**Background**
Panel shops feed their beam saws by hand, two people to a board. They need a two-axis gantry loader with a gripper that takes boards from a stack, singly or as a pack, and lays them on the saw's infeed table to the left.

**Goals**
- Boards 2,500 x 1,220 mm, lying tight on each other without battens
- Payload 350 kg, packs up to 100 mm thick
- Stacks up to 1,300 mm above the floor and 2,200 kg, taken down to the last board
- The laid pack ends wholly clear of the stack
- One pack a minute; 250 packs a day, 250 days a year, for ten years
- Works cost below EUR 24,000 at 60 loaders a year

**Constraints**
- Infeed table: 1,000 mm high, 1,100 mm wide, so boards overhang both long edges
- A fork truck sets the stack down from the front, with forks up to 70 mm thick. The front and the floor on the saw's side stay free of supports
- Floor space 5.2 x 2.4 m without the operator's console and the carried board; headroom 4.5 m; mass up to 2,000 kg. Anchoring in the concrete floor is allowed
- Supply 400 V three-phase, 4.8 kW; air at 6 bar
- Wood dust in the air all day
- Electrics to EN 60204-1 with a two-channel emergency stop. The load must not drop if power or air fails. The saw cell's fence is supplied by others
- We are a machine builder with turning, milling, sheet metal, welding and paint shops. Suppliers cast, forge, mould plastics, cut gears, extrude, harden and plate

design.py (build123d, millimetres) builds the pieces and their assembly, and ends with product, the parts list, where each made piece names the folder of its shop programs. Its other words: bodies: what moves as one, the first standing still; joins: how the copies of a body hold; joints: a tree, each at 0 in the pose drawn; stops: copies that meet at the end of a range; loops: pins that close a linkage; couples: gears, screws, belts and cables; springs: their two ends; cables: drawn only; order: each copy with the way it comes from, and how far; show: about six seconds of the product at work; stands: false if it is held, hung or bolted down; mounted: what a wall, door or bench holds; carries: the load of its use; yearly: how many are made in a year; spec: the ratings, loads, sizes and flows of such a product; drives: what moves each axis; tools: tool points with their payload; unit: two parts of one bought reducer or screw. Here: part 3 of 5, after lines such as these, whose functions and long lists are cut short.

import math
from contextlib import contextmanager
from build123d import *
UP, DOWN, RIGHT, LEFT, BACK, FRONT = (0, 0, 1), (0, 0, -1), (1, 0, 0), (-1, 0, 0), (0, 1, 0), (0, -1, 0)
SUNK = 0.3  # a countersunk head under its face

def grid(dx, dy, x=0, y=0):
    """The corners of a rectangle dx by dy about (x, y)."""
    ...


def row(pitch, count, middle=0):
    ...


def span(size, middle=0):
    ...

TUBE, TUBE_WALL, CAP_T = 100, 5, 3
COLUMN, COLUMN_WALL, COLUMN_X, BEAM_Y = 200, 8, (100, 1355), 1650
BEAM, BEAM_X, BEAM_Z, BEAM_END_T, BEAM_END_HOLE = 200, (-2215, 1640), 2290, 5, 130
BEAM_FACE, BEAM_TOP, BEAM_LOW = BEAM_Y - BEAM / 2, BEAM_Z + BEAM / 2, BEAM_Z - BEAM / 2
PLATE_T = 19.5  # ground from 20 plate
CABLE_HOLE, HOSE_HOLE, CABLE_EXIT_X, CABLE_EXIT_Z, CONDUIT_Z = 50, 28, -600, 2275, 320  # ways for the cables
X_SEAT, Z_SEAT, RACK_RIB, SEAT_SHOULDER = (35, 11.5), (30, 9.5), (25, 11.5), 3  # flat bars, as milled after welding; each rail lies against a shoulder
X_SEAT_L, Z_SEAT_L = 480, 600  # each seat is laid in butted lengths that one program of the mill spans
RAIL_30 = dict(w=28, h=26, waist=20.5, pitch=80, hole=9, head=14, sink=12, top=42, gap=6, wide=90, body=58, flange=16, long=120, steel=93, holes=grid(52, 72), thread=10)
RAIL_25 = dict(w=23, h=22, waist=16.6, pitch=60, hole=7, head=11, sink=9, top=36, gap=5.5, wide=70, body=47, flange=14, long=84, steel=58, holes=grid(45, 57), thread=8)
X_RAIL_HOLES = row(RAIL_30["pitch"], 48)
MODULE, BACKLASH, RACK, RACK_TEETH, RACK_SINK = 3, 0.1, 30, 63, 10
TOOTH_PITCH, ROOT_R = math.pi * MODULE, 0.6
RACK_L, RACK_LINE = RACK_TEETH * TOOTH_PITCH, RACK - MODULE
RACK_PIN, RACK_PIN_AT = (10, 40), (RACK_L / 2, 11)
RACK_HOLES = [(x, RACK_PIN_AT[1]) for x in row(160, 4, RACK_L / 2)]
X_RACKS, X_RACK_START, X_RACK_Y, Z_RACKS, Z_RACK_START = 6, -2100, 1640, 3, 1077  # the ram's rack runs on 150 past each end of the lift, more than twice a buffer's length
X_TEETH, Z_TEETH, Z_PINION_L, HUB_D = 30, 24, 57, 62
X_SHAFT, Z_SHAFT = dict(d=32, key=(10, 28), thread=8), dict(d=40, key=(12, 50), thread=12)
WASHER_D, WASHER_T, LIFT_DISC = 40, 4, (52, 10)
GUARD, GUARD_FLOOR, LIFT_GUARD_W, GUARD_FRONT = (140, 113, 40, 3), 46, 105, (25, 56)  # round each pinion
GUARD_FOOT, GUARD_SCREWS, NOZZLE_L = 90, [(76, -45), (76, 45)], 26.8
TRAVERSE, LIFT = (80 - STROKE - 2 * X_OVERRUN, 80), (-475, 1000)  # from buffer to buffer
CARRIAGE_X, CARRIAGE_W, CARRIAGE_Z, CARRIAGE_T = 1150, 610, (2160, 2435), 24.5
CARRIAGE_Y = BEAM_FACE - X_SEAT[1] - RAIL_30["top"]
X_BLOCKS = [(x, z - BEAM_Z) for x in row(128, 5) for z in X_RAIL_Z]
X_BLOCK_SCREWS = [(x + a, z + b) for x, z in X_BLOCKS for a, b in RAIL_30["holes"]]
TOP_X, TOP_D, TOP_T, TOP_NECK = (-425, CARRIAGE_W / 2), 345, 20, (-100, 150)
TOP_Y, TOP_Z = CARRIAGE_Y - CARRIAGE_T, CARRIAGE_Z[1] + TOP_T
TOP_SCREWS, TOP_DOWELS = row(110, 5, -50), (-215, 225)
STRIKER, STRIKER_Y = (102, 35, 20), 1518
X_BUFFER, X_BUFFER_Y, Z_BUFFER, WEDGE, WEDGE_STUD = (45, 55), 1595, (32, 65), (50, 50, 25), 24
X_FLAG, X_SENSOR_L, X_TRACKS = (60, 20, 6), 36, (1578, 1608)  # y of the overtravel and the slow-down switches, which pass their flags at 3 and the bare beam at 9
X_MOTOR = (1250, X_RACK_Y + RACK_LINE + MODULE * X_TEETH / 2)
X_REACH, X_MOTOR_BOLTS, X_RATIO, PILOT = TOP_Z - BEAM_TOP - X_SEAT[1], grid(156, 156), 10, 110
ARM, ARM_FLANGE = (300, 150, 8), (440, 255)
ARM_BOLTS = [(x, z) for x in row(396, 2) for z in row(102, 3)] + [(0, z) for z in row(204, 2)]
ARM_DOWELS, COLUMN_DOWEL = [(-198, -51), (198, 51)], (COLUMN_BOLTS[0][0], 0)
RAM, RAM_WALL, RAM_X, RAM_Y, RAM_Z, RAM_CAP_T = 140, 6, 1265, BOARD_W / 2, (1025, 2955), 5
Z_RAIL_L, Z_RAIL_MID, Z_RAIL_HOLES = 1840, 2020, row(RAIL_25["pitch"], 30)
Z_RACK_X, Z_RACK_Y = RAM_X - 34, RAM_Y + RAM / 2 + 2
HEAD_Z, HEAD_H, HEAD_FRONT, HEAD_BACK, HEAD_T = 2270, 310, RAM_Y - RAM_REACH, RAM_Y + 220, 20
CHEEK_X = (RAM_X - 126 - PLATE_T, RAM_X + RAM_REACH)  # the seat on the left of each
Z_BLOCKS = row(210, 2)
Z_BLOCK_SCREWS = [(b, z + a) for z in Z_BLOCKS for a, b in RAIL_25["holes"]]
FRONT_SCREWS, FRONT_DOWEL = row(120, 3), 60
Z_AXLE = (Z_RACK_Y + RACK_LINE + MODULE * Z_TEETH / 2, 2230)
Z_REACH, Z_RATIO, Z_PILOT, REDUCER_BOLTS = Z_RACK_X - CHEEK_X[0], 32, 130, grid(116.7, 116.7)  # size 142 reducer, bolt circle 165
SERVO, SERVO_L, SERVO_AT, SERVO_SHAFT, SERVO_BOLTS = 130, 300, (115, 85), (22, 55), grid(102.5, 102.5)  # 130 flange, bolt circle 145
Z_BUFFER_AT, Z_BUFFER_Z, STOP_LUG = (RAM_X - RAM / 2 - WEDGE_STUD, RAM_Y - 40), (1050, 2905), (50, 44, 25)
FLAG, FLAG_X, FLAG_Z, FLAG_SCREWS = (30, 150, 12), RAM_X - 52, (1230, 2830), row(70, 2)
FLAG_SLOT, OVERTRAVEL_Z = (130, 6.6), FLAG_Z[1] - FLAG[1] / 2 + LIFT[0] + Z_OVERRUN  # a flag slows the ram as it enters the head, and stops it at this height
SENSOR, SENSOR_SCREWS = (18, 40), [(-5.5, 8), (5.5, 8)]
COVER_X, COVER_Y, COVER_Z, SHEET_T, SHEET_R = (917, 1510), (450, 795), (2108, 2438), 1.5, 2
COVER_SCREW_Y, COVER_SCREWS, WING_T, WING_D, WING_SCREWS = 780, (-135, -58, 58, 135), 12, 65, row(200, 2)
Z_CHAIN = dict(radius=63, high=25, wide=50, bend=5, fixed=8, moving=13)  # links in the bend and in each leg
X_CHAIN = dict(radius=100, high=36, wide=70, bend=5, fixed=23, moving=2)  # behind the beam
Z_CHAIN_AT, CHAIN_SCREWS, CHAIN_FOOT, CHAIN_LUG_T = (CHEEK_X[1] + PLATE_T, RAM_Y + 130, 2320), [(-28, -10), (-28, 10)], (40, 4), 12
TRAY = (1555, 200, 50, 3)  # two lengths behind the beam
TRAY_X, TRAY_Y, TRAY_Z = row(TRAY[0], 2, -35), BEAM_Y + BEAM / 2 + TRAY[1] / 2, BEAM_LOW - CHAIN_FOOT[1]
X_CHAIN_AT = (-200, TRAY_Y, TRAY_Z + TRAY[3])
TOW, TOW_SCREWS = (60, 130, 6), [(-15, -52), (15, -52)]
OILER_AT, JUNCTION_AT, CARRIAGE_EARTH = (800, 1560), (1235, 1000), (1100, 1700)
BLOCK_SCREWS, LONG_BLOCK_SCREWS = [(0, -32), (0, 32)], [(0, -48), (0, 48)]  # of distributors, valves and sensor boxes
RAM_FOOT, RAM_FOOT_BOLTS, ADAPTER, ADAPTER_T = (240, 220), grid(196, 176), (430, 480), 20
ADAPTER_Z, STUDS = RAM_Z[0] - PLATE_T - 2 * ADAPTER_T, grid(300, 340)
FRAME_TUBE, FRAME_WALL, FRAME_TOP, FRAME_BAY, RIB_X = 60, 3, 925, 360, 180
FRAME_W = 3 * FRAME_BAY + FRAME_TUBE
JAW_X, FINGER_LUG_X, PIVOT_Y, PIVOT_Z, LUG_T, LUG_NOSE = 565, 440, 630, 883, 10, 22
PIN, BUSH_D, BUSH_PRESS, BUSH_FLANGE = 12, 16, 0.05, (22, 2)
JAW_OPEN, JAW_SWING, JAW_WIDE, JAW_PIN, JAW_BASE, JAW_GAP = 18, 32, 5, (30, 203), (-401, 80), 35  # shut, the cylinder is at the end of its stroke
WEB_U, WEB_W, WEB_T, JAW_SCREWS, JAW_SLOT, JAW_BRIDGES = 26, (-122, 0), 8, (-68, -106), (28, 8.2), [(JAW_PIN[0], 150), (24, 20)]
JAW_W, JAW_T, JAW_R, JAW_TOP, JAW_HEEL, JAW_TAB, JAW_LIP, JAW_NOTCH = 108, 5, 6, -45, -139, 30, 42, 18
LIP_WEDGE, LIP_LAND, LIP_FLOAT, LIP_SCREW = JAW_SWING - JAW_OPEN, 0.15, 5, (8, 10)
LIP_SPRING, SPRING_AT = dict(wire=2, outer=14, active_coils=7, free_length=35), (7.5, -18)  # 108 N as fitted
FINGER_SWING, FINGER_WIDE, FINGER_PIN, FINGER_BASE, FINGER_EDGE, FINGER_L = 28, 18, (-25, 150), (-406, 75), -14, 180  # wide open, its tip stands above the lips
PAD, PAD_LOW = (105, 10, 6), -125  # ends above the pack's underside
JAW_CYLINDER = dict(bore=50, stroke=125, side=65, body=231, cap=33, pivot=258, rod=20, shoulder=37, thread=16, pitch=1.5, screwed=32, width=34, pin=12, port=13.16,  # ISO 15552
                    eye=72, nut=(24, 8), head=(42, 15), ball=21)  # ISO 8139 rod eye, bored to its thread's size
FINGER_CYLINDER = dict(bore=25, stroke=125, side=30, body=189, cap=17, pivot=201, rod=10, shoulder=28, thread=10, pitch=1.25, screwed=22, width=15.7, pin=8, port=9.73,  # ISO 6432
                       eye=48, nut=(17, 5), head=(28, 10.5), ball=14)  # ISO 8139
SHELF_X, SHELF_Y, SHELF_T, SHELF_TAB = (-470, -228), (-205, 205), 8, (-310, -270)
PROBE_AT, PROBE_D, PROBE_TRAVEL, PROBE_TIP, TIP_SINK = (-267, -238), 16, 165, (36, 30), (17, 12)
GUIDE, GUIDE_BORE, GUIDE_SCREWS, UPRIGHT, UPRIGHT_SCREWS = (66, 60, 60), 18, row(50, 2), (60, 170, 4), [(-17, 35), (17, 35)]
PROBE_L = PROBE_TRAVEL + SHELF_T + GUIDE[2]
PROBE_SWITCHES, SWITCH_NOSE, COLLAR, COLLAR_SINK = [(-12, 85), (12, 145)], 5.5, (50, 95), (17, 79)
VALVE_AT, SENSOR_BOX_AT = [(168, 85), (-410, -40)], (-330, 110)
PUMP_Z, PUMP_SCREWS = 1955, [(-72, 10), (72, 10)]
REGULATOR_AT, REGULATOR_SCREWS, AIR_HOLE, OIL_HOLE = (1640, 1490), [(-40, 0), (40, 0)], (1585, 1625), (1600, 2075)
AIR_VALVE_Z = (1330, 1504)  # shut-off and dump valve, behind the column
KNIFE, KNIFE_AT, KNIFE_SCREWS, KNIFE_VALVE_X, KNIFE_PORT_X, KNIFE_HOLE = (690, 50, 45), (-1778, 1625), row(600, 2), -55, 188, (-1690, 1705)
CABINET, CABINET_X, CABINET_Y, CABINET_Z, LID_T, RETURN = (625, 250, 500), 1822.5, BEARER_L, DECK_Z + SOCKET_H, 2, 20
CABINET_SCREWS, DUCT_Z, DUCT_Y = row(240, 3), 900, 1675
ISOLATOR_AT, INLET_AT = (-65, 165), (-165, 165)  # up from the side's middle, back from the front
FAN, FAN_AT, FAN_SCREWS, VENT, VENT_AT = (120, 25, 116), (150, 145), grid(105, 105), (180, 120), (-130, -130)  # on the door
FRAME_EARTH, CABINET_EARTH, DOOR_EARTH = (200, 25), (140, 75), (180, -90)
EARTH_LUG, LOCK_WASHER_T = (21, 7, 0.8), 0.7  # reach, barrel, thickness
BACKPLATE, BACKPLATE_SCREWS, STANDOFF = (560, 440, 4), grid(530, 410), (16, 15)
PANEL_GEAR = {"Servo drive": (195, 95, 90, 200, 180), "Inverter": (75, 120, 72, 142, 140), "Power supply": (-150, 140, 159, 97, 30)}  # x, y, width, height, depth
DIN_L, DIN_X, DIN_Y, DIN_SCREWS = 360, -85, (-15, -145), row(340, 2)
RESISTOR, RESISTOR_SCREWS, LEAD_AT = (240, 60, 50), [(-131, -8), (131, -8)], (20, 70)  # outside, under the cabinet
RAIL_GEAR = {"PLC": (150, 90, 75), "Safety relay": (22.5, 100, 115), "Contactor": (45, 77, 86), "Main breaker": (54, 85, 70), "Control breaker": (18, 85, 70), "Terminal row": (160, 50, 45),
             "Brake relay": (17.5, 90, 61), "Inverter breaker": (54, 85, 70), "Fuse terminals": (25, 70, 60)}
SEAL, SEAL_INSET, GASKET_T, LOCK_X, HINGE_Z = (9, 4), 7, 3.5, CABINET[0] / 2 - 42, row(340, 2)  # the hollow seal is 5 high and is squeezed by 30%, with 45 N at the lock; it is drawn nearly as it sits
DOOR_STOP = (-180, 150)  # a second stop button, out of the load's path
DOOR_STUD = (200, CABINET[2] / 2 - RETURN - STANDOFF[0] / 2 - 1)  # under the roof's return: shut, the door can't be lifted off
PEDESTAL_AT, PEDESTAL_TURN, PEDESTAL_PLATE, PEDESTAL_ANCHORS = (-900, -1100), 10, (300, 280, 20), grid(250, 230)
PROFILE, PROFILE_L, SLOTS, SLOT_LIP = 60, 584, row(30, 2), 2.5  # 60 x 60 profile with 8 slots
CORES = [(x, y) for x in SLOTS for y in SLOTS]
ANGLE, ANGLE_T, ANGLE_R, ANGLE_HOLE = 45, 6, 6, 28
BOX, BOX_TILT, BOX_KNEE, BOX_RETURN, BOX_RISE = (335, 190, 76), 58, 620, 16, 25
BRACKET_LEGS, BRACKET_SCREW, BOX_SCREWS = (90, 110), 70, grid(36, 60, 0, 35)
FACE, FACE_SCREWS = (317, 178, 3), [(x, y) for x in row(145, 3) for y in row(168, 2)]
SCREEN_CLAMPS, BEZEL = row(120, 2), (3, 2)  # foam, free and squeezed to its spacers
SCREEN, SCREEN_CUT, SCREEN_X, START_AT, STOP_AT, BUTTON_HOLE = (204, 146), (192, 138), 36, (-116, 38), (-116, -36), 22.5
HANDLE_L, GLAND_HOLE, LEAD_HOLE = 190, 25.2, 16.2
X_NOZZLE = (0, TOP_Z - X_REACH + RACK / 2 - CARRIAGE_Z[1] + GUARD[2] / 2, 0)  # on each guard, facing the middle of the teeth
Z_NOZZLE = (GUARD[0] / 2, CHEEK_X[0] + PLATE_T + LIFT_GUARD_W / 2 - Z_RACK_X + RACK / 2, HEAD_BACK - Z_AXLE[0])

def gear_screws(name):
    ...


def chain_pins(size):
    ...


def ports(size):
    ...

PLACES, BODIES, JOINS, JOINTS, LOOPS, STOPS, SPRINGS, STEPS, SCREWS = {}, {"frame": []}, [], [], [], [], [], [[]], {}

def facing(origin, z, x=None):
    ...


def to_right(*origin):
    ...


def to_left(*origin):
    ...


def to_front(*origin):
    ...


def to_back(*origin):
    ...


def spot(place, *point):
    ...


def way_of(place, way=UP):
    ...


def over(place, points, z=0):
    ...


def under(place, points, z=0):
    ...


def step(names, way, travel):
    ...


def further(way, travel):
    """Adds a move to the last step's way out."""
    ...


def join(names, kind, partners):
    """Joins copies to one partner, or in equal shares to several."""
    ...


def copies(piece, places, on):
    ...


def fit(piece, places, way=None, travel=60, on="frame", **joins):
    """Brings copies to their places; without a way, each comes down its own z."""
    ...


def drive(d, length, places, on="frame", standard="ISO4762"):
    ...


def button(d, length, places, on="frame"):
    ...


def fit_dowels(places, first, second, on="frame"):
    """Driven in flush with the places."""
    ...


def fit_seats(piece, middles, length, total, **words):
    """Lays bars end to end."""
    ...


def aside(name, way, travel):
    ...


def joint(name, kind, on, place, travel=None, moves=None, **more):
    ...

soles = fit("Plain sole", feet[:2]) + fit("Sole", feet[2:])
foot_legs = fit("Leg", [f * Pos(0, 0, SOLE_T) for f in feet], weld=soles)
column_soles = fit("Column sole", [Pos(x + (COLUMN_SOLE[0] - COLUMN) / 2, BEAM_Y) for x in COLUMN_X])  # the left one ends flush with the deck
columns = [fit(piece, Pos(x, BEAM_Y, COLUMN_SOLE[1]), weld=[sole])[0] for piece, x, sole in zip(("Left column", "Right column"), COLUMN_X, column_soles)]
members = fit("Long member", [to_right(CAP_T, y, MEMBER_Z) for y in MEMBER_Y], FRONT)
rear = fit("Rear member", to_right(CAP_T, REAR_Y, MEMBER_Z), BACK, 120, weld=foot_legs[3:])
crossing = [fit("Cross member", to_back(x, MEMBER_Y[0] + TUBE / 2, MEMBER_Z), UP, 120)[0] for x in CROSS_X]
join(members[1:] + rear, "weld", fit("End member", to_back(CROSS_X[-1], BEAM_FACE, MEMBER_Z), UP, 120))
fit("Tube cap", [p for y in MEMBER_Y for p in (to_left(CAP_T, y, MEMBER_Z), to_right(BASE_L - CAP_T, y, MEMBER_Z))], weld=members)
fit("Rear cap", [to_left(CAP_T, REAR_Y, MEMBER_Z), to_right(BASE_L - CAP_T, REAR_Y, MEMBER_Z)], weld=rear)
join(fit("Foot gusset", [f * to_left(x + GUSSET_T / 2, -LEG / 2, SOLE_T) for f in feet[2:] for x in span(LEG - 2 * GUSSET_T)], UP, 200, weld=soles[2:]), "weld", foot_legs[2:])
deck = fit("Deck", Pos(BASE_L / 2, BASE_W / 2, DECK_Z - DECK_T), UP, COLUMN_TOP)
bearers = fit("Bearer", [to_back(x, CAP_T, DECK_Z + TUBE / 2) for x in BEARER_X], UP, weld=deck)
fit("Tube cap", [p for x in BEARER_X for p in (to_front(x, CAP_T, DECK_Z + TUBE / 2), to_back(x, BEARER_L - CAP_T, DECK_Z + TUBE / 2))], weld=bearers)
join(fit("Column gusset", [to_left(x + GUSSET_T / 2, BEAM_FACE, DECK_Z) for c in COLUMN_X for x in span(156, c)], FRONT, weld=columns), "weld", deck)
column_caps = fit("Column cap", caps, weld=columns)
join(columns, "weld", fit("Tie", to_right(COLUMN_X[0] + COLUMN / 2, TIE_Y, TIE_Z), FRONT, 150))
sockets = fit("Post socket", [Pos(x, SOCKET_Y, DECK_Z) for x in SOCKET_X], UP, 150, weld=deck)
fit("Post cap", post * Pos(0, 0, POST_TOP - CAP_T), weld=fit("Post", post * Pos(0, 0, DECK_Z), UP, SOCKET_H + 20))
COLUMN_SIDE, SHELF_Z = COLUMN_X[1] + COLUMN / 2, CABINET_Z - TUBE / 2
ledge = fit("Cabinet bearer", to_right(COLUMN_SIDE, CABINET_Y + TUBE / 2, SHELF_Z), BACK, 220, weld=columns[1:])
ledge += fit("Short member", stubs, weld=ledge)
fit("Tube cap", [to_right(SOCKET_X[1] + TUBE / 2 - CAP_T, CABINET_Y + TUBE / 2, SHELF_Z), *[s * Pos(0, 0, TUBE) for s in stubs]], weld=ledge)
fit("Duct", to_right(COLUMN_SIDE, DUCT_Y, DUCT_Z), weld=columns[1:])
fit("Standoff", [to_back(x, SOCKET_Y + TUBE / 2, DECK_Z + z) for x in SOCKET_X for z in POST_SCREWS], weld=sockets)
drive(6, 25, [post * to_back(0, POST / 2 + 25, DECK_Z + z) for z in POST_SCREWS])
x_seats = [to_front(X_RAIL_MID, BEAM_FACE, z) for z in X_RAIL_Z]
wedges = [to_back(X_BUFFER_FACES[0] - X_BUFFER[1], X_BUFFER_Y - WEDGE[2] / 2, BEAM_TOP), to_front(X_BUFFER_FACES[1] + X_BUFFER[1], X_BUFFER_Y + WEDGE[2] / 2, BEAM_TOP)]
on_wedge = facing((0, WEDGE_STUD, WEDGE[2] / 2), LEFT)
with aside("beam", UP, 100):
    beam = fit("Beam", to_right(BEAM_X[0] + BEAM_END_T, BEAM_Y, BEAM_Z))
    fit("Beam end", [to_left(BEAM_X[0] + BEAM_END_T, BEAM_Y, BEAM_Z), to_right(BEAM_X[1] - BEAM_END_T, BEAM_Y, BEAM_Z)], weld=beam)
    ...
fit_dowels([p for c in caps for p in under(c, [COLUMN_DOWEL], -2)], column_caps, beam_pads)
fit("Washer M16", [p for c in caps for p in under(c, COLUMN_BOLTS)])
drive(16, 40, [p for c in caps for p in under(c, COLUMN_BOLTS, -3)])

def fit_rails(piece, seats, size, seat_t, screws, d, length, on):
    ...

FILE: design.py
def fit_racks(start, count, bed, on):
    places = [start * Pos(k * RACK_L, 0) for k in range(count)]
    racks = [fit("Rack", place, on=on)[0] for place in places]
    drive(8, 30, [p for place in places for p in over(place, RACK_HOLES, RACK - RACK_SINK)], on)
    # The pins' holes are reamed through rack and seat once the mesh is set; here each piece comes with its own
    join(fit("Rack pin", [place * Pos(*RACK_PIN_AT, RACK - RACK_PIN[1]) for place in places], on=on, press=racks), "press", bed)


def meshed(start, middle, teeth):
    """Turns a pinion so that a tooth stands in a gap of its rack."""
    return Rot(0, 0, math.degrees((start - middle) % TOOTH_PITCH / (MODULE * teeth / 2)) - 90)


def fit_pinion(axis, end, on):
    fit(f"{axis} key", end, way_of(end, RIGHT), 15, on)
    fit(f"{axis} pinion", end, way_of(end, DOWN), 70, on)
    if axis == "Lift":  # the key carries the torque; both end screws are set with thread locker
        fit("Lift disc", under(end, [(0, 0)]), on=on)
        drive(Z_SHAFT["thread"], 30, under(end, [(0, 0)], SUNK - LIFT_DISC[1]), on, "ISO10642")
    else:
        fit("End disc", under(end, [(0, 0)]), on=on)
        button(X_SHAFT["thread"], 20, under(end, [(0, 0)], -WASHER_T), on)


def moving_end(place, size):
    x, z = chain_pins(size)[-1]
    return place * Pos(x, 0, z + size["high"] / 2 + CHAIN_FOOT[1])


def fit_earth(places, on="frame"):
    """The serrated washer bites through the paint."""
    fit("Lock washer", places, travel=20, on=on)
    fit("Earth lug", [p * Pos(0, 0, LOCK_WASHER_T) for p in places], travel=20, on=on)
    drive(6, 12, [p * Pos(0, 0, LOCK_WASHER_T + EARTH_LUG[2]) for p in places], on)


fit_rails("Beam rail", x_seats, RAIL_30, X_SEAT[1], X_RAIL_HOLES, 8, 25, "frame")
fit_racks(Pos(X_RACK_START, X_RACK_Y, BEAM_TOP + X_SEAT[1]), X_RACKS, x_rack_seat, "frame")
fit("Beam buffer", [w * on_wedge for w in wedges], travel=20)
fit("Beam chain", Pos(*X_CHAIN_AT))
button(5, 16, over(Pos(*X_CHAIN_AT), CHAIN_SCREWS, 3))
fit("Lock nut M5", under(Pos(*X_CHAIN_AT), CHAIN_SCREWS, -TRAY[3]), travel=15)
fit("Grommet", to_right(COLUMN_SIDE, DUCT_Y, DUCT_Z), travel=80)

# Carriage and traverse drive
carriage = to_front(CARRIAGE_X, CARRIAGE_Y, BEAM_Z)
for pair in zip(X_BLOCKS[::2], X_BLOCKS[1::2]):
    fit("Beam block", over(carriage, pair, -RAIL_30["top"]), RIGHT, 600 - pair[0][0], "carriage")
carriage_plate = fit("Carriage plate", carriage, on="carriage")
drive(10, 25, over(carriage, X_BLOCK_SCREWS, CARRIAGE_T - 11), "carriage")
x_switches = [facing((CARRIAGE_X + x - side * STRIKER[2], y, CARRIAGE_Z[1]), (-side, 0, 0), (0, side, 0)) for x, side in zip(TOP_X, (-1, 1)) for y in X_TRACKS]
x_bracket = moving_end(Pos(*X_CHAIN_AT), X_CHAIN)
TOW_X = spot(x_bracket, *CHAIN_SCREWS[0])[0]
with aside("top plate", UP, 100):
    top = fit("Top plate", Pos(CARRIAGE_X, TOP_Y, CARRIAGE_Z[1]), on="carriage")
    fit("Striker", [to_right(CARRIAGE_X + x, STRIKER_Y, CARRIAGE_Z[1]) for x in (TOP_X[0], TOP_X[1] - STRIKER[2])], DOWN, on="carriage", weld=top)
    guard = to_front(X_MOTOR[0], X_RACK_Y + RACK + 4 + GUARD[1], CARRIAGE_Z[1] - GUARD[2] / 2)
    hoop = fit("Pinion guard", guard, DOWN, on="carriage", weld=top)
    fit("Guard floor", Pos(*spot(guard, 0, -GUARD[2] / 2, GUARD[3] + GUARD_FLOOR / 2)), DOWN, on="carriage", weld=hoop)
    nozzles = [guard * facing(X_NOZZLE, DOWN)]
    fit("Oil nozzle", nozzles[0], on="carriage")
    fit("Traverse switch", x_switches, on="carriage")
    drive(3, 25, [p for s in x_switches for p in over(s, SENSOR_SCREWS, SENSOR[0])], "carriage")
    tow = Pos(TOW_X, TRAY_Y, CARRIAGE_Z[1] - TOW[2])
    fit("Tow plate", tow, DOWN, on="carriage")
    drive(6, 20, under(tow, TOW_SCREWS), "carriage")
    fit("Beam chain bracket", x_bracket, DOWN, on="carriage")
    button(5, 10, over(x_bracket, CHAIN_SCREWS, TOW[2]), "carriage")
fit_dowels([Pos(CARRIAGE_X + x, TOP_Y + CARRIAGE_T / 2, TOP_Z) for x in TOP_DOWELS], top, carriage_plate, "carriage")
drive(10, 35, [Pos(CARRIAGE_X + x, TOP_Y + CARRIAGE_T / 2, TOP_Z) for x in TOP_SCREWS], "carriage")
x_motor, carriage_earth = Pos(*X_MOTOR, TOP_Z), Pos(*CARRIAGE_EARTH, TOP_Z) * Rot(0, 0, 90)
fit_earth([carriage_earth], "carriage")
x_shaft = x_motor * meshed(X_RACK_START, X_MOTOR[0], X_TEETH)
with aside("traverse drive", UP, 100):
    step(copies("Gear motor housing", [x_motor], "carriage") + copies("Gear motor rotor", [x_motor], "traverse rotor") + copies("Gear motor shaft", [x_shaft], "traverse pinion"), UP, 60)
    fit_pinion("Traverse", x_shaft * Pos(0, 0, -X_REACH), "traverse pinion")
drive(10, 30, over(x_motor, X_MOTOR_BOLTS, 14), "carriage")
joint("traverse", "slide", "frame", to_right(CARRIAGE_X, CARRIAGE_Y, BEAM_Z), TRAVERSE, "carriage")
joint("traverse pinion", "hinge", "carriage", x_motor)
joint("traverse rotor", "hinge", "carriage", x_motor * Pos(0, 0, 140))

# Arm, head and lift drive
flange = to_front(CARRIAGE_X, TOP_Y, BEAM_Z)
with aside("arm", FRONT, 100):
    arm = fit("Arm", flange * Pos(0, 0, PLATE_T), on="carriage")
    arm_flange = fit("Arm flange", to_back(CARRIAGE_X, TOP_Y - PLATE_T, BEAM_Z), on="carriage", weld=arm)
    head = fit("Head plate", to_front(RAM_X, HEAD_BACK + HEAD_T, HEAD_Z), on="carriage", weld=arm)
    cheeks = [fit(piece, facing((x + PLATE_T, RAM_Y, HEAD_Z), LEFT, BACK), FRONT, on="carriage", weld=head)[0] for piece, x in zip(("Left cheek", "Right cheek"), CHEEK_X)]
    fit("Right wing", to_front(CHEEK_X[1] + PLATE_T, COVER_SCREW_Y + WING_T / 2, HEAD_Z), RIGHT, on="carriage", weld=cheeks[1:])
    guard = facing((CHEEK_X[0] + PLATE_T + LIFT_GUARD_W / 2, HEAD_BACK, Z_AXLE[1]), FRONT, UP)
    hoop = fit("Lift guard", guard, FRONT, 360, "carriage", weld=head)
    fit("Guard front", facing((CHEEK_X[0] + PLATE_T + GUARD_FRONT[1] / 2, HEAD_BACK - GUARD[1] - GUARD_FRONT[0], Z_AXLE[1]), BACK, UP), FRONT, 240, "carriage", weld=hoop)
    lug_z = (Z_BUFFER_Z[0] + Z_BUFFER[1] + LIFT[1], Z_BUFFER_Z[1] - Z_BUFFER[1] + LIFT[0] - STOP_LUG[2])
    fit("Stop lug", [Pos(CHEEK_X[0] + PLATE_T + STOP_LUG[0] / 2, Z_BUFFER_AT[1], z) for z in lug_z], RIGHT, on="carriage", weld=cheeks[:1])
fit_dowels(over(flange, ARM_DOWELS, PLATE_T), arm_flange, carriage_plate, "carriage")
for bolts, way in ((ARM_BOLTS[:3], LEFT), (ARM_BOLTS[3:], RIGHT)):
    drive(16, 40, over(flange, bolts, PLATE_T), "carriage")
    further(way, 400)
reducer = facing((CHEEK_X[0], *Z_AXLE), LEFT, UP)
z_shaft = reducer * meshed(Z_RACK_START, Z_AXLE[1], Z_TEETH)
servo = Pos(*spot(reducer, SERVO_AT[0], 0, SERVO_AT[1]))
with aside("lift drive", LEFT, 140):
    step(copies("Reducer housing", [reducer], "carriage") + copies("Reducer input", [servo], "lift rotor") + copies("Reducer output", [z_shaft], "lift pinion"), UP, 60)
    fit_pinion("Lift", z_shaft * Pos(0, 0, -Z_REACH), "lift pinion")
drive(10, 30, over(reducer, REDUCER_BOLTS, 14), "carriage")
further(LEFT, 200)
step(copies("Servo case", [servo], "carriage") + copies("Servo rotor", [servo], "lift rotor"), UP, 160)
drive(8, 30, over(servo, SERVO_BOLTS, 14), "carriage")
guard_end = to_front(CHEEK_X[0] + PLATE_T + LIFT_GUARD_W, HEAD_BACK, Z_AXLE[1])
fit("Guard end", guard_end, DOWN, 200, "carriage")
drive(5, 30, under(guard_end, GUARD_SCREWS, -HEAD_T), "carriage")
nozzles.append(guard * facing(Z_NOZZLE, RIGHT))
fit("Oil nozzle", nozzles[1], on="carriage")
fit("Left wing", to_right(COVER_X[0] + SHEET_T, HEAD_BACK, HEAD_Z), LEFT, on="carriage")
drive(5, 30, [to_back(COVER_X[0] + SHEET_T + WING_T / 2, HEAD_BACK + HEAD_T, HEAD_Z + z) for z in WING_SCREWS], "carriage")
joint("lift", "slide", "carriage", Pos(RAM_X, HEAD_FRONT, HEAD_Z), LIFT, "ram")
joint("lift pinion", "hinge", "carriage", reducer)
joint("lift rotor", "hinge", "carriage", servo)


def fit_block(piece, places, on, screws=BLOCK_SCREWS):
    fit(piece, places, on=on)
    drive(5, 30, [p for place in places for p in over(place, screws, 22)], on)


fit_block("Oil distributor", [Pos(*OILER_AT, TOP_Z)], "carriage", LONG_BLOCK_SCREWS)
fit_block("Sensor box", [Pos(*JUNCTION_AT, BEAM_Z + ARM[1] / 2)], "carriage")

# Ram
RAM_FACE, RAM_BACK = span(RAM, RAM_Y)
z_seats = [facing((RAM_X, RAM_FACE, Z_RAIL_MID), FRONT, UP), facing((RAM_X + RAM / 2, RAM_Y, Z_RAIL_MID), RIGHT, UP)]
with aside("ram", FRONT, 320):
    ram = fit("Ram", Pos(RAM_X, RAM_Y, RAM_Z[0]), on="ram")
    fit("Ram cap", Pos(RAM_X, RAM_Y, RAM_Z[1]), on="ram", weld=ram)
    ram_foot = fit("Ram foot", facing((RAM_X, RAM_Y, RAM_Z[0]), DOWN, RIGHT), on="ram", weld=ram)
    fit_seats("Ram rail seat", z_seats, Z_SEAT_L, Z_RAIL_L, on="ram", weld=ram)
    rib = facing((Z_RACK_X + RACK_RIB[1], RAM_BACK + RACK_RIB[0] / 2, Z_RACK_START + Z_RACKS * RACK_L / 2), LEFT, UP)
    z_rack_seat = fit_seats("Ram rack seat", [rib], RACK_L, Z_RACKS * RACK_L, way=BACK, on="ram", weld=ram)
    wedge = facing((RAM_X - RAM / 2, Z_BUFFER_AT[1] + WEDGE[2] / 2, Z_BUFFER_Z[1]), FRONT, UP)
    fit("Buffer bracket", wedge, LEFT, on="ram", weld=ram)
    fit("Buffer block", Pos(*Z_BUFFER_AT, RAM_Z[0]), on="ram", weld=ram_foot)
    fit("Overtravel dog", [to_front(FLAG_X, RAM_FACE, z + beyond) for z, beyond in zip(FLAG_Z, (-100, 100))], on="ram", weld=ram)
    z_chain = facing((Z_CHAIN_AT[0] + Z_CHAIN["high"], *Z_CHAIN_AT[1:]), LEFT, UP)
    chain_end = spot(z_chain, chain_pins(Z_CHAIN)[-1][0], 0, chain_pins(Z_CHAIN)[-1][1])
    z_bracket = moving_end(z_chain, Z_CHAIN)
    fit("Chain lug", z_bracket, BACK, on="ram", weld=ram)
    fit("Ram chain bracket", z_bracket, RIGHT, on="ram")
    button(5, 16, over(z_bracket, CHAIN_SCREWS, CHAIN_LUG_T), "ram")
    fit_rails("Ram rail", z_seats, RAIL_25, Z_SEAT[1], Z_RAIL_HOLES, 6, 20, "ram")
    fit_racks(facing((Z_RACK_X, Z_RACK_Y, Z_RACK_START), LEFT, UP), Z_RACKS, z_rack_seat, "ram")
    fit("Ram buffer", [Pos(*Z_BUFFER_AT, Z_BUFFER_Z[0]), wedge * on_wedge], travel=20, on="ram")
    fit("Ram flag", [to_front(FLAG_X, RAM_FACE, z) for z in FLAG_Z], on="ram")
    button(6, 20, [to_front(FLAG_X, RAM_FACE - FLAG[2], z + a) for z in FLAG_Z for a in FLAG_SCREWS], "ram")
    for z in Z_BLOCKS:
        fit("Ram block", [s * Pos(HEAD_Z + z - Z_RAIL_MID, 0, Z_SEAT[1]) for s in z_seats], UP, 900, "carriage")
drive(8, 30, over(to_right(CHEEK_X[1], RAM_Y, HEAD_Z), Z_BLOCK_SCREWS, PLATE_T), "carriage")
front = to_front(RAM_X, HEAD_FRONT, HEAD_Z)
overtravel = to_front(FLAG_X, HEAD_FRONT - PLATE_T, OVERTRAVEL_Z)
with aside("front plate", FRONT, 80):
    front_plate = fit("Front plate", front, on="carriage")
    fit("Overtravel switch", overtravel, on="carriage")
    fit("Thin nut M12", [overtravel, *under(overtravel, [(0, 0)], -PLATE_T)], on="carriage")
fit_dowels(over(front, [(x + PLATE_T / 2 - RAM_X, FRONT_DOWEL) for x in CHEEK_X], PLATE_T), front_plate, cheeks, "carriage")
drive(10, 35, over(front, [(x + PLATE_T / 2 - RAM_X, z) for x in CHEEK_X for z in FRONT_SCREWS], PLATE_T), "carriage")
drive(8, 30, over(front, Z_BLOCK_SCREWS, PLATE_T), "carriage")
z_switches = [facing((FLAG_X, HEAD_FRONT - 12, HEAD_Z + side * HEAD_H / 2), (0, 0, side), (side, 0, 0)) for side in (-1, 1)]
fit("Limit switch", z_switches, on="carriage")
drive(3, 25, [p for s in z_switches for p in over(s, SENSOR_SCREWS, SENSOR[0])], "carriage")
fit("Ram chain", z_chain, UP, 900, "carriage")
button(5, 10, under(z_chain, CHAIN_SCREWS, Z_CHAIN["high"] - 3), "carriage")
axis = Pos(RAM_X, RAM_Y)
shelf = axis * Pos(0, 0, FRAME_TOP + SHELF_T)
valves = [axis * Pos(*VALVE_AT[0], ADAPTER_Z + ADAPTER_T), shelf * Pos(*VALVE_AT[1])]
with aside("adapter", DOWN, 160):
    fit("Adapter pad", axis * Pos(0, 0, ADAPTER_Z + ADAPTER_T), on="ram", weld=fit("Adapter plate", axis * Pos(0, 0, ADAPTER_Z), on="ram"))
    fit_block("Valve manifold", valves[:1], "ram", LONG_BLOCK_SCREWS)
drive(12, 55, under(axis, RAM_FOOT_BOLTS, ADAPTER_Z), "ram")

# Gripper frame
CORNERS = {"front left": (-1, -1), "front right": (1, -1), "rear left": (-1, 1), "rear right": (1, 1)}
CYLINDERS = {}


def pivot(corner, x):
    """On a corner's pivot line, x from the ram: its x points outward, its y up."""
    sx, sy = CORNERS[corner]
    return facing((RAM_X + sx * x, RAM_Y + sy * PIVOT_Y, PIVOT_Z), (sy, 0, 0), (0, sy, 0))


def pin_at(corner, x, point=(0, 0), turn=0, way=1):
    return facing(spot(pivot(corner, x) * Rot(0, 0, turn), *point), (way * CORNERS[corner][0], 0, 0), BACK)


def fit_cylinder(kind, corner, size, x, base, pin, turn):
    name, plane = f"{corner} {kind.lower()}", pivot(corner, x)
    reach = Vector(*spot(Rot(0, 0, turn), *pin)) - Vector(*base)
    barrel = CYLINDERS[kind, corner] = plane * facing((*base, 0), reach, DOWN)
    out = reach.length - size["pivot"] - size["shoulder"] - size["eye"]
    with aside(f"{name} cylinder", UP, 120):
        body = copies(f"{kind} cylinder", [barrel], f"{name} barrel")
        step(body + copies(f"{kind} piston rod", [barrel * Pos(0, 0, out)], f"{name} rod"), UP, 60)
        fit(f"{kind} rod eye", barrel * Pos(0, 0, reach.length), on=f"{name} rod")
        fit(f"{kind} flow control", [barrel * facing((0, size["side"] / 2, z), BACK, DOWN) for z in ports(size)], on=f"{name} barrel")
        if kind == "Jaw":
            fit("Reed switch", barrel * Pos(0, size["side"] / 2 - 5.5, 195), way_of(barrel, BACK), on=f"{name} barrel", snap=body)
    joint(f"{name} barrel", "hinge", "ram", plane * Pos(*base), (-10, 10))
    joint(f"{name} rod", "slide", f"{name} barrel", barrel * Pos(0, 0, size["pivot"]), (round(-out, 2), round(size["stroke"] - out, 2)))
    LOOPS.append({"between": [f"{name} rod", name], "at": spot(barrel, 0, 0, reach.length), "axis": list(RIGHT)})


def fit_jaw(corner):
    name, lip, lever, half = f"{corner} jaw", f"{corner} lip", pivot(corner, JAW_X) * Rot(0, 0, JAW_OPEN), JAW_GAP / 2 + LUG_T
    web, spring, below = lever * facing((WEB_U, 0, 0), RIGHT, DOWN), lever * facing((*SPRING_AT, 0), FRONT, UP), way_of(lever, FRONT)
    with aside(name + " lever", (0, CORNERS[corner][1], 0), 100):
        middle = fit("Jaw web", web, on=name)
        pair = [fit("Jaw cheek", lever * Pos(0, 0, z), way_of(lever, way), on=name, weld=middle)[0] for z, way in ((-half, DOWN), (JAW_GAP / 2, UP))]
        join(pair * 2, "weld", fit("Jaw bridge", [lever * facing((*at, 0), BACK, UP) for at in JAW_BRIDGES], way_of(web), on=name))
        abutment = fit("Spring seat", lever * facing((WEB_U - JAW_TAB / 2, SPRING_AT[1], 0), BACK, UP), way_of(web, DOWN), on=name)
        join(pair, "weld", abutment)
        bushes = [lever * Pos(0, 0, -half) * Rot(180, 0, 0), lever * Pos(0, 0, half)]
        fit("Pivot bush", bushes, travel=20, on=name, press=pair)
        fit("Dowel", spring * Pos(0, 0, -WEB_T), on=name, press=abutment)
        coil = fit("Lip spring", spring, on=name)
        blade = fit("Jaw plate", lever * facing((WEB_U, 0, 0), LEFT, FRONT), below, 100, lip)
        bolts = [(0, w) for w in JAW_SCREWS]
        fit("Washer M8", over(web, bolts, WEB_T + 0.2), on=lip)
        guides = fit("Lip screw", over(web, bolts), on=lip)
        fit("Nut M6", under(web, bolts, -JAW_T), travel=20, on=lip)
    joint(name, "hinge", "ram", lever, (-JAW_SWING, JAW_WIDE))
    joint(lip, "slide", name, lever * facing((WEB_U, JAW_SCREWS[0], 0), BACK), (0, LIP_FLOAT))
    STOPS.extend([{"joint": lip, "at": 0, "between": guides[:1] + middle}, {"joint": lip, "at": LIP_FLOAT, "between": blade + pair[:1]}])
    SPRINGS.append({"copy": coil[0], "from": [name, spot(lever, *SPRING_AT)], "to": [lip, spot(lever, SPRING_AT[0], JAW_TOP)]})
    fit("Jaw pivot screw", pin_at(corner, JAW_X - FRAME_TUBE / 2), travel=100, on="ram")
    fit("Thin nut M10", pin_at(corner, JAW_X - FRAME_TUBE / 2 - LUG_T, way=-1), travel=12, on="ram")
    fit_cylinder("Jaw", corner, JAW_CYLINDER, JAW_X, JAW_BASE, JAW_PIN, JAW_OPEN)
    fit("Eye spacer", [pin_at(corner, JAW_X + side * JAW_GAP / 2, JAW_PIN, JAW_OPEN, -side) for side in (-1, 1)], UP, on=name)
    for pin, lock_nut, point, turn, on in (("Cylinder pivot screw", "Lock nut M10", JAW_BASE, 0, "ram"), ("Jaw eye screw", "Lock nut M12", JAW_PIN, JAW_OPEN, name)):
        fit(pin, pin_at(corner, JAW_X - half, point, turn), travel=80, on=on)
        fit(lock_nut, pin_at(corner, JAW_X - half, point, turn, -1), travel=20, on=on)


FINGER_X = FINGER_LUG_X + BUSH_FLANGE[1] + LUG_T / 2
centred = Pos(0, 0, -LUG_T / 2)


def fit_finger(corner):
    name, lever, outer = f"{corner} finger", pivot(corner, FINGER_X) * Rot(0, 0, FINGER_SWING), FINGER_X + LUG_T / 2
    with aside(name + " lever", (0, CORNERS[corner][1], 0), 200):
        finger = fit("Finger", lever * centred, on=name)
        fit("Pivot bush", pin_at(corner, outer - LUG_T, way=-1), travel=20, on=name, press=finger)
        fit("Finger pad", lever * facing((FINGER_EDGE, PAD_LOW + PAD[0] / 2, 0), LEFT, BACK), on=name, glue=finger)
    joint(name, "hinge", "ram", lever, (-FINGER_SWING, FINGER_WIDE))
    fit("Washer M12", pin_at(corner, outer + 0.5), travel=10, on="ram")
    fit("Finger pivot screw", pin_at(corner, FINGER_LUG_X), travel=35, on="ram")
    fit("Thin nut M10", pin_at(corner, FINGER_LUG_X - LUG_T, way=-1), travel=12, on="ram")
    fit_cylinder("Finger", corner, FINGER_CYLINDER, outer + 8, FINGER_BASE, FINGER_PIN, FINGER_SWING)
    for pin, point, turn, on in (("Small pivot screw", FINGER_BASE, 0, "ram"), ("Finger eye screw", FINGER_PIN, FINGER_SWING, name)):
        fit(pin, pin_at(corner, outer, point, turn), travel=32, on=on)  # set with thread locker


probe = shelf * Pos(*PROBE_AT)
upright = probe * to_front(0, -GUIDE[1] / 2, 0)

with aside("gripper", DOWN, 90):
    bars = fit("Frame bar", [axis * to_right(FRAME_TUBE / 2 - JAW_X, y, FRAME_TOP - FRAME_TUBE / 2) for y in row(FRAME_BAY, 4)], UP, on="ram")
    ribs = fit("Frame rib", [axis * to_back(x, y + FRAME_TUBE / 2, FRAME_TOP - FRAME_TUBE / 2) for y in row(FRAME_BAY, 4)[:3] for x in (-RIB_X, RIB_X)], UP, 80, "ram", weld=bars[:3])
    join(ribs, "weld", bars[1:])
    sides = fit("Frame side", [axis * to_back(x, CAP_T - FRAME_W / 2, FRAME_TOP - FRAME_TUBE / 2) for x in (-JAW_X, JAW_X)], UP, 80, "ram")
    join(bars * 2, "weld", sides)
    fit("Frame cap", [axis * to(x, side * (FRAME_W / 2 - CAP_T), FRAME_TOP - FRAME_TUBE / 2) for x in (-JAW_X, JAW_X) for to, side in ((to_front, -1), (to_back, 1))], on="ram", weld=sides)
    fit("Side plate", [axis * to(side * (JAW_X + FRAME_TUBE / 2), 0, PIVOT_Z) for to, side in ((to_left, -1), (to_right, 1))], on="ram", weld=sides)
    for corner, (sx, sy) in CORNERS.items():
        fit("Pivot lug", [pivot(corner, x - LUG_T / 2) * centred for x in (FINGER_LUG_X, JAW_X - FRAME_TUBE / 2)], (0, sy, 0), on="ram", weld=[bars[3 * (sy > 0)]])
        fit("Cylinder ear", [pivot(corner, x) * Pos(*JAW_BASE) * centred for x in span(JAW_GAP + LUG_T, JAW_X)], UP, on="ram", weld=[sides[sx > 0]])
        fit("Finger ear", pivot(corner, FINGER_X) * centred, UP, on="ram", weld=[bars[1 + (sy > 0)]])
    join(bars[1:3], "weld", fit("Frame plate", axis * Pos(0, 0, FRAME_TOP), on="ram"))
    join(bars[1:3], "weld", fit("Shelf", axis * Pos(0, 0, FRAME_TOP), on="ram"))
    pads = [axis * Pos(x, 0, FRAME_TOP) for x in (-JAW_X, JAW_X)]
    fit("Distributor pad", pads, on="ram", weld=sides)
    fit_block("Valve manifold", valves[1:], "ram", LONG_BLOCK_SCREWS)
    for corner in CORNERS:
        fit_finger(corner)
        fit_jaw(corner)
    with aside("probe guide", UP, 60):
        guide = fit("Probe guide", probe, on="ram")
        fit("Probe bush", [probe * Pos(0, 0, GUIDE[2] - 21), *under(probe, [(0, 0)], 21)], travel=30, on="ram", press=guide)
    drive(6, 20, under(probe, [(x, 0) for x in GUIDE_SCREWS], -SHELF_T), "ram")
    with aside("probe switches", FRONT, 40):
        fit("Probe upright", upright, on="ram")
        fit("Probe switch", over(upright, PROBE_SWITCHES, UPRIGHT[2]), on="ram")
        fit("Switch nut", under(upright, PROBE_SWITCHES), travel=10, on="ram")
    button(5, 16, over(upright, UPRIGHT_SCREWS, UPRIGHT[2]), "ram")
    rod = probe * Pos(0, 0, GUIDE[2] - PROBE_L)
    with aside("probe rod", UP, 260):
        fit("Probe rod", rod, on="probe")
        fit("Probe collar", rod * Pos(0, 0, PROBE_L), on="probe")
        drive(8, 30, [rod * Pos(0, 0, PROBE_L + COLLAR[1] - COLLAR_SINK[1])], "probe")
        further(UP, COLLAR[1])
    fit("Probe tip", rod * Pos(0, 0, -PROBE_TIP[1]), DOWN, on="probe")
    fit("Washer M8", under(rod, [(0, 0)], TIP_SINK[1] - PROBE_TIP[1]), on="probe")
    drive(8, 30, under(rod, [(0, 0)], TIP_SINK[1] - PROBE_TIP[1] - 1.6), "probe")
    joint("probe", "slide", "ram", probe, (0, PROBE_TRAVEL), holds_by="load")
    fit_block("Air distributor", [pad * Pos(0, 0, LUG_T) for pad in pads], "ram")
    fit_block("Sensor box", [shelf * Pos(*SENSOR_BOX_AT)], "ram")
    fit("Stud", over(axis, STUDS, FRAME_TOP + 92), on="ram")
    fit("Nut M20", over(axis, STUDS, ADAPTER_Z - 18), travel=80, on="ram")
fit("Nut M20", over(axis, STUDS, ADAPTER_Z + ADAPTER_T), travel=40, on="ram")
fit("Thin nut M20", over(axis, STUDS, ADAPTER_Z + ADAPTER_T + 18), travel=20, on="ram")

# Cover
with aside("cover", FRONT, 420):
    cover = fit("Cover", to_back(sum(COVER_X) / 2, COVER_Y[0], sum(COVER_Z) / 2), on="carriage")
    fit("Cover floor", axis * Pos(0, 0, COVER_Z[0]), DOWN, on="carriage", weld=cover)
    fit("Cover roof", axis * Pos(0, 0, COVER_Z[1] - SHEET_T), on="carriage", weld=cover)
drive(5, 12, [to(x, COVER_SCREW_Y, HEAD_Z + z) for to, x in zip((to_left, to_right), COVER_X) for z in COVER_SCREWS], "carriage")

# Oil pump, air unit and air knife
pump, regulator, knife = to_right(COLUMN_SIDE, BEAM_Y, PUMP_Z), to_right(COLUMN_SIDE, *REGULATOR_AT), Pos(*KNIFE_AT, BEAM_LOW)
step(copies("Oil pump", [pump], "frame") + copies("Oil tank", [pump], "frame"), RIGHT, 60)
step(copies("Filter regulator", [regulator], "frame") + copies("Regulator knob", [regulator * facing((0, 30, 45), BACK)], "frame"), RIGHT, 60)
drive(6, 12, over(pump, PUMP_SCREWS, 3) + over(regulator, REGULATOR_SCREWS, 3))
fit("Hose bush", [to_right(COLUMN_SIDE, *at) for at in (AIR_HOLE, OIL_HOLE)], travel=20, press=columns[1:])
fit("Hose bush", facing((*KNIFE_HOLE, BEAM_LOW), DOWN), travel=20, press=beam)
fit("Cable gland", to_back(COLUMN_X[1], BEAM_Y + COLUMN / 2, CONDUIT_Z), travel=20)
fit("Air knife", knife, DOWN)
drive(8, 40, under(knife, [(x, 0) for x in KNIFE_SCREWS], 15 - KNIFE[2]))
knife_valve = knife * facing((KNIFE_VALVE_X, 0, -KNIFE[2]), DOWN, BACK)
fit_block("Knife valve", [knife_valve], "frame")
shut_off, dump = (to_back(COLUMN_X[1], BEAM_Y + COLUMN / 2, z) for z in AIR_VALVE_Z)
fit_block("Shut-off valve", [shut_off], "frame", LONG_BLOCK_SCREWS)
fit_block("Dump valve", [dump], "frame", LONG_BLOCK_SCREWS)


def fit_through(outside, inside, place, wall, on="frame"):
    """A panel part, and what screws onto its neck behind the panel."""
    fit(outside, place, travel=25, on=on)
    fit(inside, under(place, [(0, 0)], -wall), travel=24, on=on)


# Cabinet
cabinet = to_back(CABINET_X, CABINET_Y, CABINET_Z + CABINET[2] / 2)
panel = cabinet * Pos(0, 0, SHEET_T + STANDOFF[1] + BACKPLATE[2])
isolator, inlet = (cabinet * facing((-CABINET[0] / 2, *at), LEFT, UP) for at in (ISOLATOR_AT, INLET_AT))
door, cabinet_floor = cabinet * Pos(0, 0, CABINET[1] + GASKET_T), Pos(CABINET_X, CABINET_Y + CABINET[1] / 2, CABINET_Z)
fan, door_earth = under(door, [FAN_AT, DOOR_EARTH])
earths = [cabinet_floor * Pos(*at, z) * Rot(0, 0, 180) for at, z in ((FRAME_EARTH, 0), (CABINET_EARTH, LID_T))]
hinges = [Pos(*spot(door, CABINET[0] / 2 + 6, z, LID_T + 6)) for z in HINGE_Z]
lock = door * Pos(-LOCK_X, 0, LID_T) * Rot(0, 0, 90)  # stands unlocked, as when the door is hung
door_stop, lead_gland = door * Pos(*DOOR_STOP, LID_T), cabinet_floor * facing((*LEAD_AT, 0), DOWN, RIGHT)
resistor = to_back(CABINET_X, CABINET_Y + TUBE, SHELF_Z + RESISTOR_SCREWS[0][1])
ON_RAILS = [("PLC", -160, 0), ("Safety relay", -65, 0), ("Contactor", -20, 0), ("Contactor", 32, 0), ("Brake relay", 68, 0),
            ("Main breaker", -220, 1), ("Control breaker", -182, 1), ("Inverter breaker", -144, 1), ("Fuse terminals", -100, 1), ("Terminal row", -3, 1)]
fit("Standoff", earths[0], weld=ledge[2:])
with aside("cabinet", UP, 20):
    shell = fit("Cabinet shell", cabinet)
    fit("Standoff", over(cabinet, BACKPLATE_SCREWS, SHEET_T), weld=shell)
    fit("Standoff", earths[1], UP, CABINET[2], weld=fit("Cabinet floor", cabinet_floor * Rot(0, 0, 90), DOWN, weld=shell))
    fit("Cabinet roof", cabinet_floor * facing((0, 0, CABINET[2]), DOWN, BACK), UP, weld=shell)
    fit("Hinge leaf", hinges, LEFT, weld=shell)
further(BACK, 300)
fit_earth([stud * Pos(0, 0, STANDOFF[1]) for stud in earths])
button(5, 8, [Pos(CABINET_X + x, CABINET_Y + TUBE / 2 + 15, CABINET_Z + LID_T) for x in CABINET_SCREWS])
further((0, 1, 0.5), CABINET[1])
with aside("control panel", BACK, 280):
    fit("Backplate", panel * Pos(0, 0, -BACKPLATE[2]))
    for name, (x, y, *_) in PANEL_GEAR.items():
        fit(name, panel * Pos(x, y))
        button(4, 8, over(panel * Pos(x, y), gear_screws(name), 2))
    din = fit("DIN rail", over(panel, [(DIN_X, y) for y in DIN_Y]))
    button(4, 8, over(panel, [(DIN_X + x, y) for y in DIN_Y for x in DIN_SCREWS], 1))
    for name, x, k in ON_RAILS:
        fit(name, panel * Pos(x, DIN_Y[k]), snap=[din[k]])
drive(6, 12, over(panel, BACKPLATE_SCREWS))
fit("Isolator plate", isolator, travel=20)
fit_through("Isolator handle", "Isolator block", isolator, SHEET_T)
further(BACK, 200)
fit_through("Mains gland", "Gland nut", inlet, SHEET_T)
further(BACK, 200)
fit("Braking resistor", resistor, travel=200)
button(5, 8, over(resistor, [(x, 0) for x, _ in RESISTOR_SCREWS], 2))
fit_through("Lead gland", "Lead gland nut", lead_gland, LID_T)
further(BACK, 200)
with aside("door", UP, 30):
    leaf = fit("Door", door, on="door")
    fit("Door leaf", hinges, BACK, on="door", weld=leaf)
    fit("Standoff", [door_earth, *under(door, [DOOR_STUD])], on="door", weld=leaf)
    fit_earth([door_earth * Pos(0, 0, STANDOFF[1])], "door")
    fit("Door seal", under(door, [(0, 0)]), on="door", glue=leaf)
    fit("Filter mat", under(door, [VENT_AT]), on="door", glue=leaf)  # on hook-and-loop tape
    fit("Fan", fan, on="door")
    button(4, 35, under(fan, FAN_SCREWS, -LID_T), "door")
    fit("Lock nut M4", over(fan, FAN_SCREWS, FAN[1]), on="door")
    step(copies("Lock body", [lock], "door") + copies("Lock plug", [lock], "lock"), BACK, 20)
    fit("Lock ring", under(lock, [(0, 0)], -LID_T), travel=15, on="door")
    fit("Lock tongue", lock, FRONT, 15, "lock")
    fit("Stop legend", door_stop, on="door")
    fit_through("Stop button", "Stop contacts", door_stop, LID_T, "door")
further(BACK, 100)
STEPS[-1][-1]["turn"] = {"at": spot(hinges[0], 0, 0, 0), "axis": list(UP), "angle": 90}  # it is hung standing open
joint("door", "hinge", "frame", hinges[0], (0, 120), lifts_off=True)
joint("lock", "hinge", "door", lock, (-90, 0), holds_by=["Lock body-1", "Lock plug-1"])
mains = to_left(2100, 1845, 35)
fit("Mains plug", mains, BACK)

# Pedestal
pedestal = Pos(*PEDESTAL_AT) * Rot(0, 0, PEDESTAL_TURN)
PEDESTAL_Z = PEDESTAL_PLATE[2]
slope = pedestal * Pos(0, -PROFILE / 2 - ANGLE_T, BOX_KNEE) * Rot(BOX_TILT, 0, 0)
box = slope * Pos(0, BOX_RISE)
face = box * Pos(0, 0, BOX[2] + BEZEL[1] + FACE[2])
box_gland = box * facing((0, -BOX[1] / 2, BOX[2] / 2), FRONT, RIGHT)
with aside("pedestal", LEFT, 100):
    fit("Pedestal plate", pedestal, on="pedestal")
    fit("Pedestal post", pedestal * Pos(0, 0, PEDESTAL_Z), on="pedestal")
    drive(6, 35, under(pedestal, CORES, SUNK), on="pedestal", standard="ISO10642")
    slots = [pedestal * to(x, side * PROFILE / 2, PEDESTAL_Z + ANGLE_HOLE) for to, side in ((to_front, -1), (to_back, 1)) for x in SLOTS]
    upper = [pedestal * to_front(x, -PROFILE / 2, BOX_KNEE - BRACKET_SCREW) for x in SLOTS]
    fit("Slot nut", slots, UP, PROFILE_L, on="pedestal")
    fit("Slot nut", upper, UP, 80, on="pedestal")
    fit("Foot angle", [pedestal * Rot(0, 0, turn) * Pos(-PROFILE / 2, 0, PEDESTAL_Z) for turn in (90, -90)], on="pedestal")
    button(6, 12, over(pedestal, grid(2 * SLOTS[1], PROFILE + 2 * ANGLE_HOLE), PEDESTAL_Z + ANGLE_T), on="pedestal")
    fit("Box bracket", slope * facing((0, 0, 0), DOWN, FRONT), way_of(pedestal, FRONT), on="pedestal")
    drive(6, 14, [s * Pos(0, 0, ANGLE_T) for s in slots + upper], on="pedestal")
    with aside("operator box", way_of(box), 60):
        case = fit("Box shell", box * Rot(0, 0, -90), on="pedestal")
        fit("Clinch nut", under(box, FACE_SCREWS, BOX[2] - SHEET_T), travel=10, on="pedestal", press=case)
        further(way_of(box, LEFT), BOX[0])
        for side in (-1, 1):
            fit("Box end", box * facing((side * BOX[0] / 2, 0, BOX[2] / 2), (-side, 0, 0), UP), way_of(box, (side, 0, 0)), on="pedestal", weld=case)
        handle = box * facing((0, BOX[1] / 2, BOX[2] / 2), BACK, RIGHT)
        fit("Handle", handle, on="pedestal")
        button(5, 10, under(handle, [(x, 0) for x in span(HANDLE_L)], -SHEET_T), on="pedestal")
        fit_through("Cable gland", "Gland nut", box_gland, SHEET_T, on="pedestal")
    button(5, 8, over(box, BOX_SCREWS, SHEET_T), on="pedestal")
    fit("Box bezel", box * Pos(0, 0, BOX[2]), on="pedestal")
    fit("Spacer", over(box, FACE_SCREWS, BOX[2]), travel=10, on="pedestal")
    with aside("operator panel", way_of(box), 70):
        fit("Face plate", face * Pos(0, 0, -FACE[2]), on="pedestal")
        screen = fit("Touch screen", face * Pos(SCREEN_X, 0), on="pedestal")
        for edge in (face * Pos(SCREEN_X, 0) * Rot(0, 0, turn) for turn in (0, 180)):
            fit("Screen clamp", over(edge, [(x, SCREEN_CUT[1] / 2) for x in SCREEN_CLAMPS]), way_of(edge, BACK), 30, on="pedestal", snap=screen)
        fit("Stop legend", face * Pos(*STOP_AT), on="pedestal")
        fit_through("Stop button", "Stop contacts", face * Pos(*STOP_AT), FACE[2], on="pedestal")
        fit("Start legend", face * Pos(*START_AT), on="pedestal")
        fit_through("Start button", "Start contacts", face * Pos(*START_AT), FACE[2], on="pedestal")
    button(3, 10, over(face, FACE_SCREWS), on="pedestal")
BODIES["frame"] += BODIES.pop("pedestal")  # anchored to the same floor

CABLES = []


def on(body, *points):
    return [(body, Vector(*p)) for p in points]


def by_ram(x, y, z):
    return RAM_X + x, RAM_Y + y, z


def cable(d, corners, finish="black rubber", radius=None):
    """Straight from corner to corner, with round bends."""
    points = [p for _, p in corners]
    runs = [b - a for a, b in zip(points, points[1:])]
    ways = [r.normalized() for r in runs]
    wants = [0, *((radius or 5 * d) * math.tan(math.radians(a.get_angle(b)) / 2) for a, b in zip(ways, ways[1:])), 0]
    room = [min(1, 0.96 * r.length / max(a + b, 1)) for r, a, b in zip(runs, wants, wants[1:])]
    through = [(corners[0][0], points[0], ways[0])]
    for k in range(1, len(runs)):
        back = wants[k] * min(room[k - 1], room[k])
        through += [(corners[k][0], points[k] - ways[k - 1] * back, ways[k - 1]), (corners[k][0], points[k] + ways[k] * back, ways[k])][:1 + (back > 1)]
    through.append((corners[-1][0], points[-1], ways[-1]))
    CABLES.append({"d": d, "finish": finish, "through": [[body, [round(v, 1) for v in p], [round(v, 3) for v in w]] for body, p, w in through]})


def beside(corners, shift):
    """One cable's way in a loom, which it keeps through every bend."""
    shift, points = Vector(*shift), [p for _, p in corners]
    ways = [(b - a).normalized() for a, b in zip(points, points[1:])]
    moved = [points[0] + shift]
    for p, a, b in zip(points[1:], ways, ways[1:]):
        lean = shift.dot(b) / (1 + a.dot(b))
        moved.append(p + shift - a * lean)
        shift -= (a + b) * lean
    return [(body, p) for (body, _), p in zip(corners, moved + [points[-1] + shift])]


def terminal(name, x=0, side=-1, which=0):
    """A terminal under or on top of a unit in the cabinet, and a corner beyond it."""
    if name in PANEL_GEAR:
        u, v, _, h, depth = PANEL_GEAR[name]
    else:
        (_, u, k), (_, h, depth) = [r for r in ON_RAILS if r[0] == name][which], RAIL_GEAR[name]
        v = DIN_Y[k]
    return on("frame", *[spot(panel, u + x, v + side * (h / 2 + out), depth / 2) for out in (0, 60 if name in PANEL_GEAR else 20)])


def wire(d, start, end, *between, finish="black plastic"):
    cable(d, start + on("frame", *[spot(panel, *p) for p in between]) + end[::-1], finish)


def lug_end(body, stud, high=STANDOFF[1]):
    """The barrel of an earth lug, and a corner beyond it."""
    return on(body, *[spot(stud, EARTH_LUG[0] + out, 0, high + LOCK_WASHER_T + EARTH_LUG[1] / 2) for out in (0, 25)])


def round_the_bend(body, place, size, across=0):
    return on(body, *[spot(place, x, across, z) for x, z in chain_pins(size)[size["fixed"]:-size["moving"]]])


LOW_RUN, ARM_TOP = X_CHAIN_AT[2] + X_CHAIN["high"] / 2, BEAM_Z + ARM[1] / 2
# From the cabinet through duct, column, beam and chain to the arm
LOOM = (on("frame", (1545, DUCT_Y, DUCT_Z), (COLUMN_X[1], DUCT_Y, DUCT_Z), (COLUMN_X[1], DUCT_Y, 1200), (COLUMN_X[1], BEAM_Y, 1800), (COLUMN_X[1], BEAM_Y, CABLE_EXIT_Z),
           (CABLE_EXIT_X, BEAM_Y, CABLE_EXIT_Z), (CABLE_EXIT_X, TRAY_Y, CABLE_EXIT_Z), (-460, TRAY_Y, CABLE_EXIT_Z), (-300, TRAY_Y, LOW_RUN))
        + round_the_bend("frame", Pos(*X_CHAIN_AT), X_CHAIN)
        + on("carriage", (1000, TRAY_Y, LOW_RUN + 2 * X_CHAIN["radius"]), (1000, TRAY_Y, 2530), (1000, 1450, 2530), (1100, 1280, ARM_TOP + 26), (1100, 1130, ARM_TOP + 26)))
SERVO_X, SERVO_Y, SERVO_Z = spot(servo, 0, 0, 0)
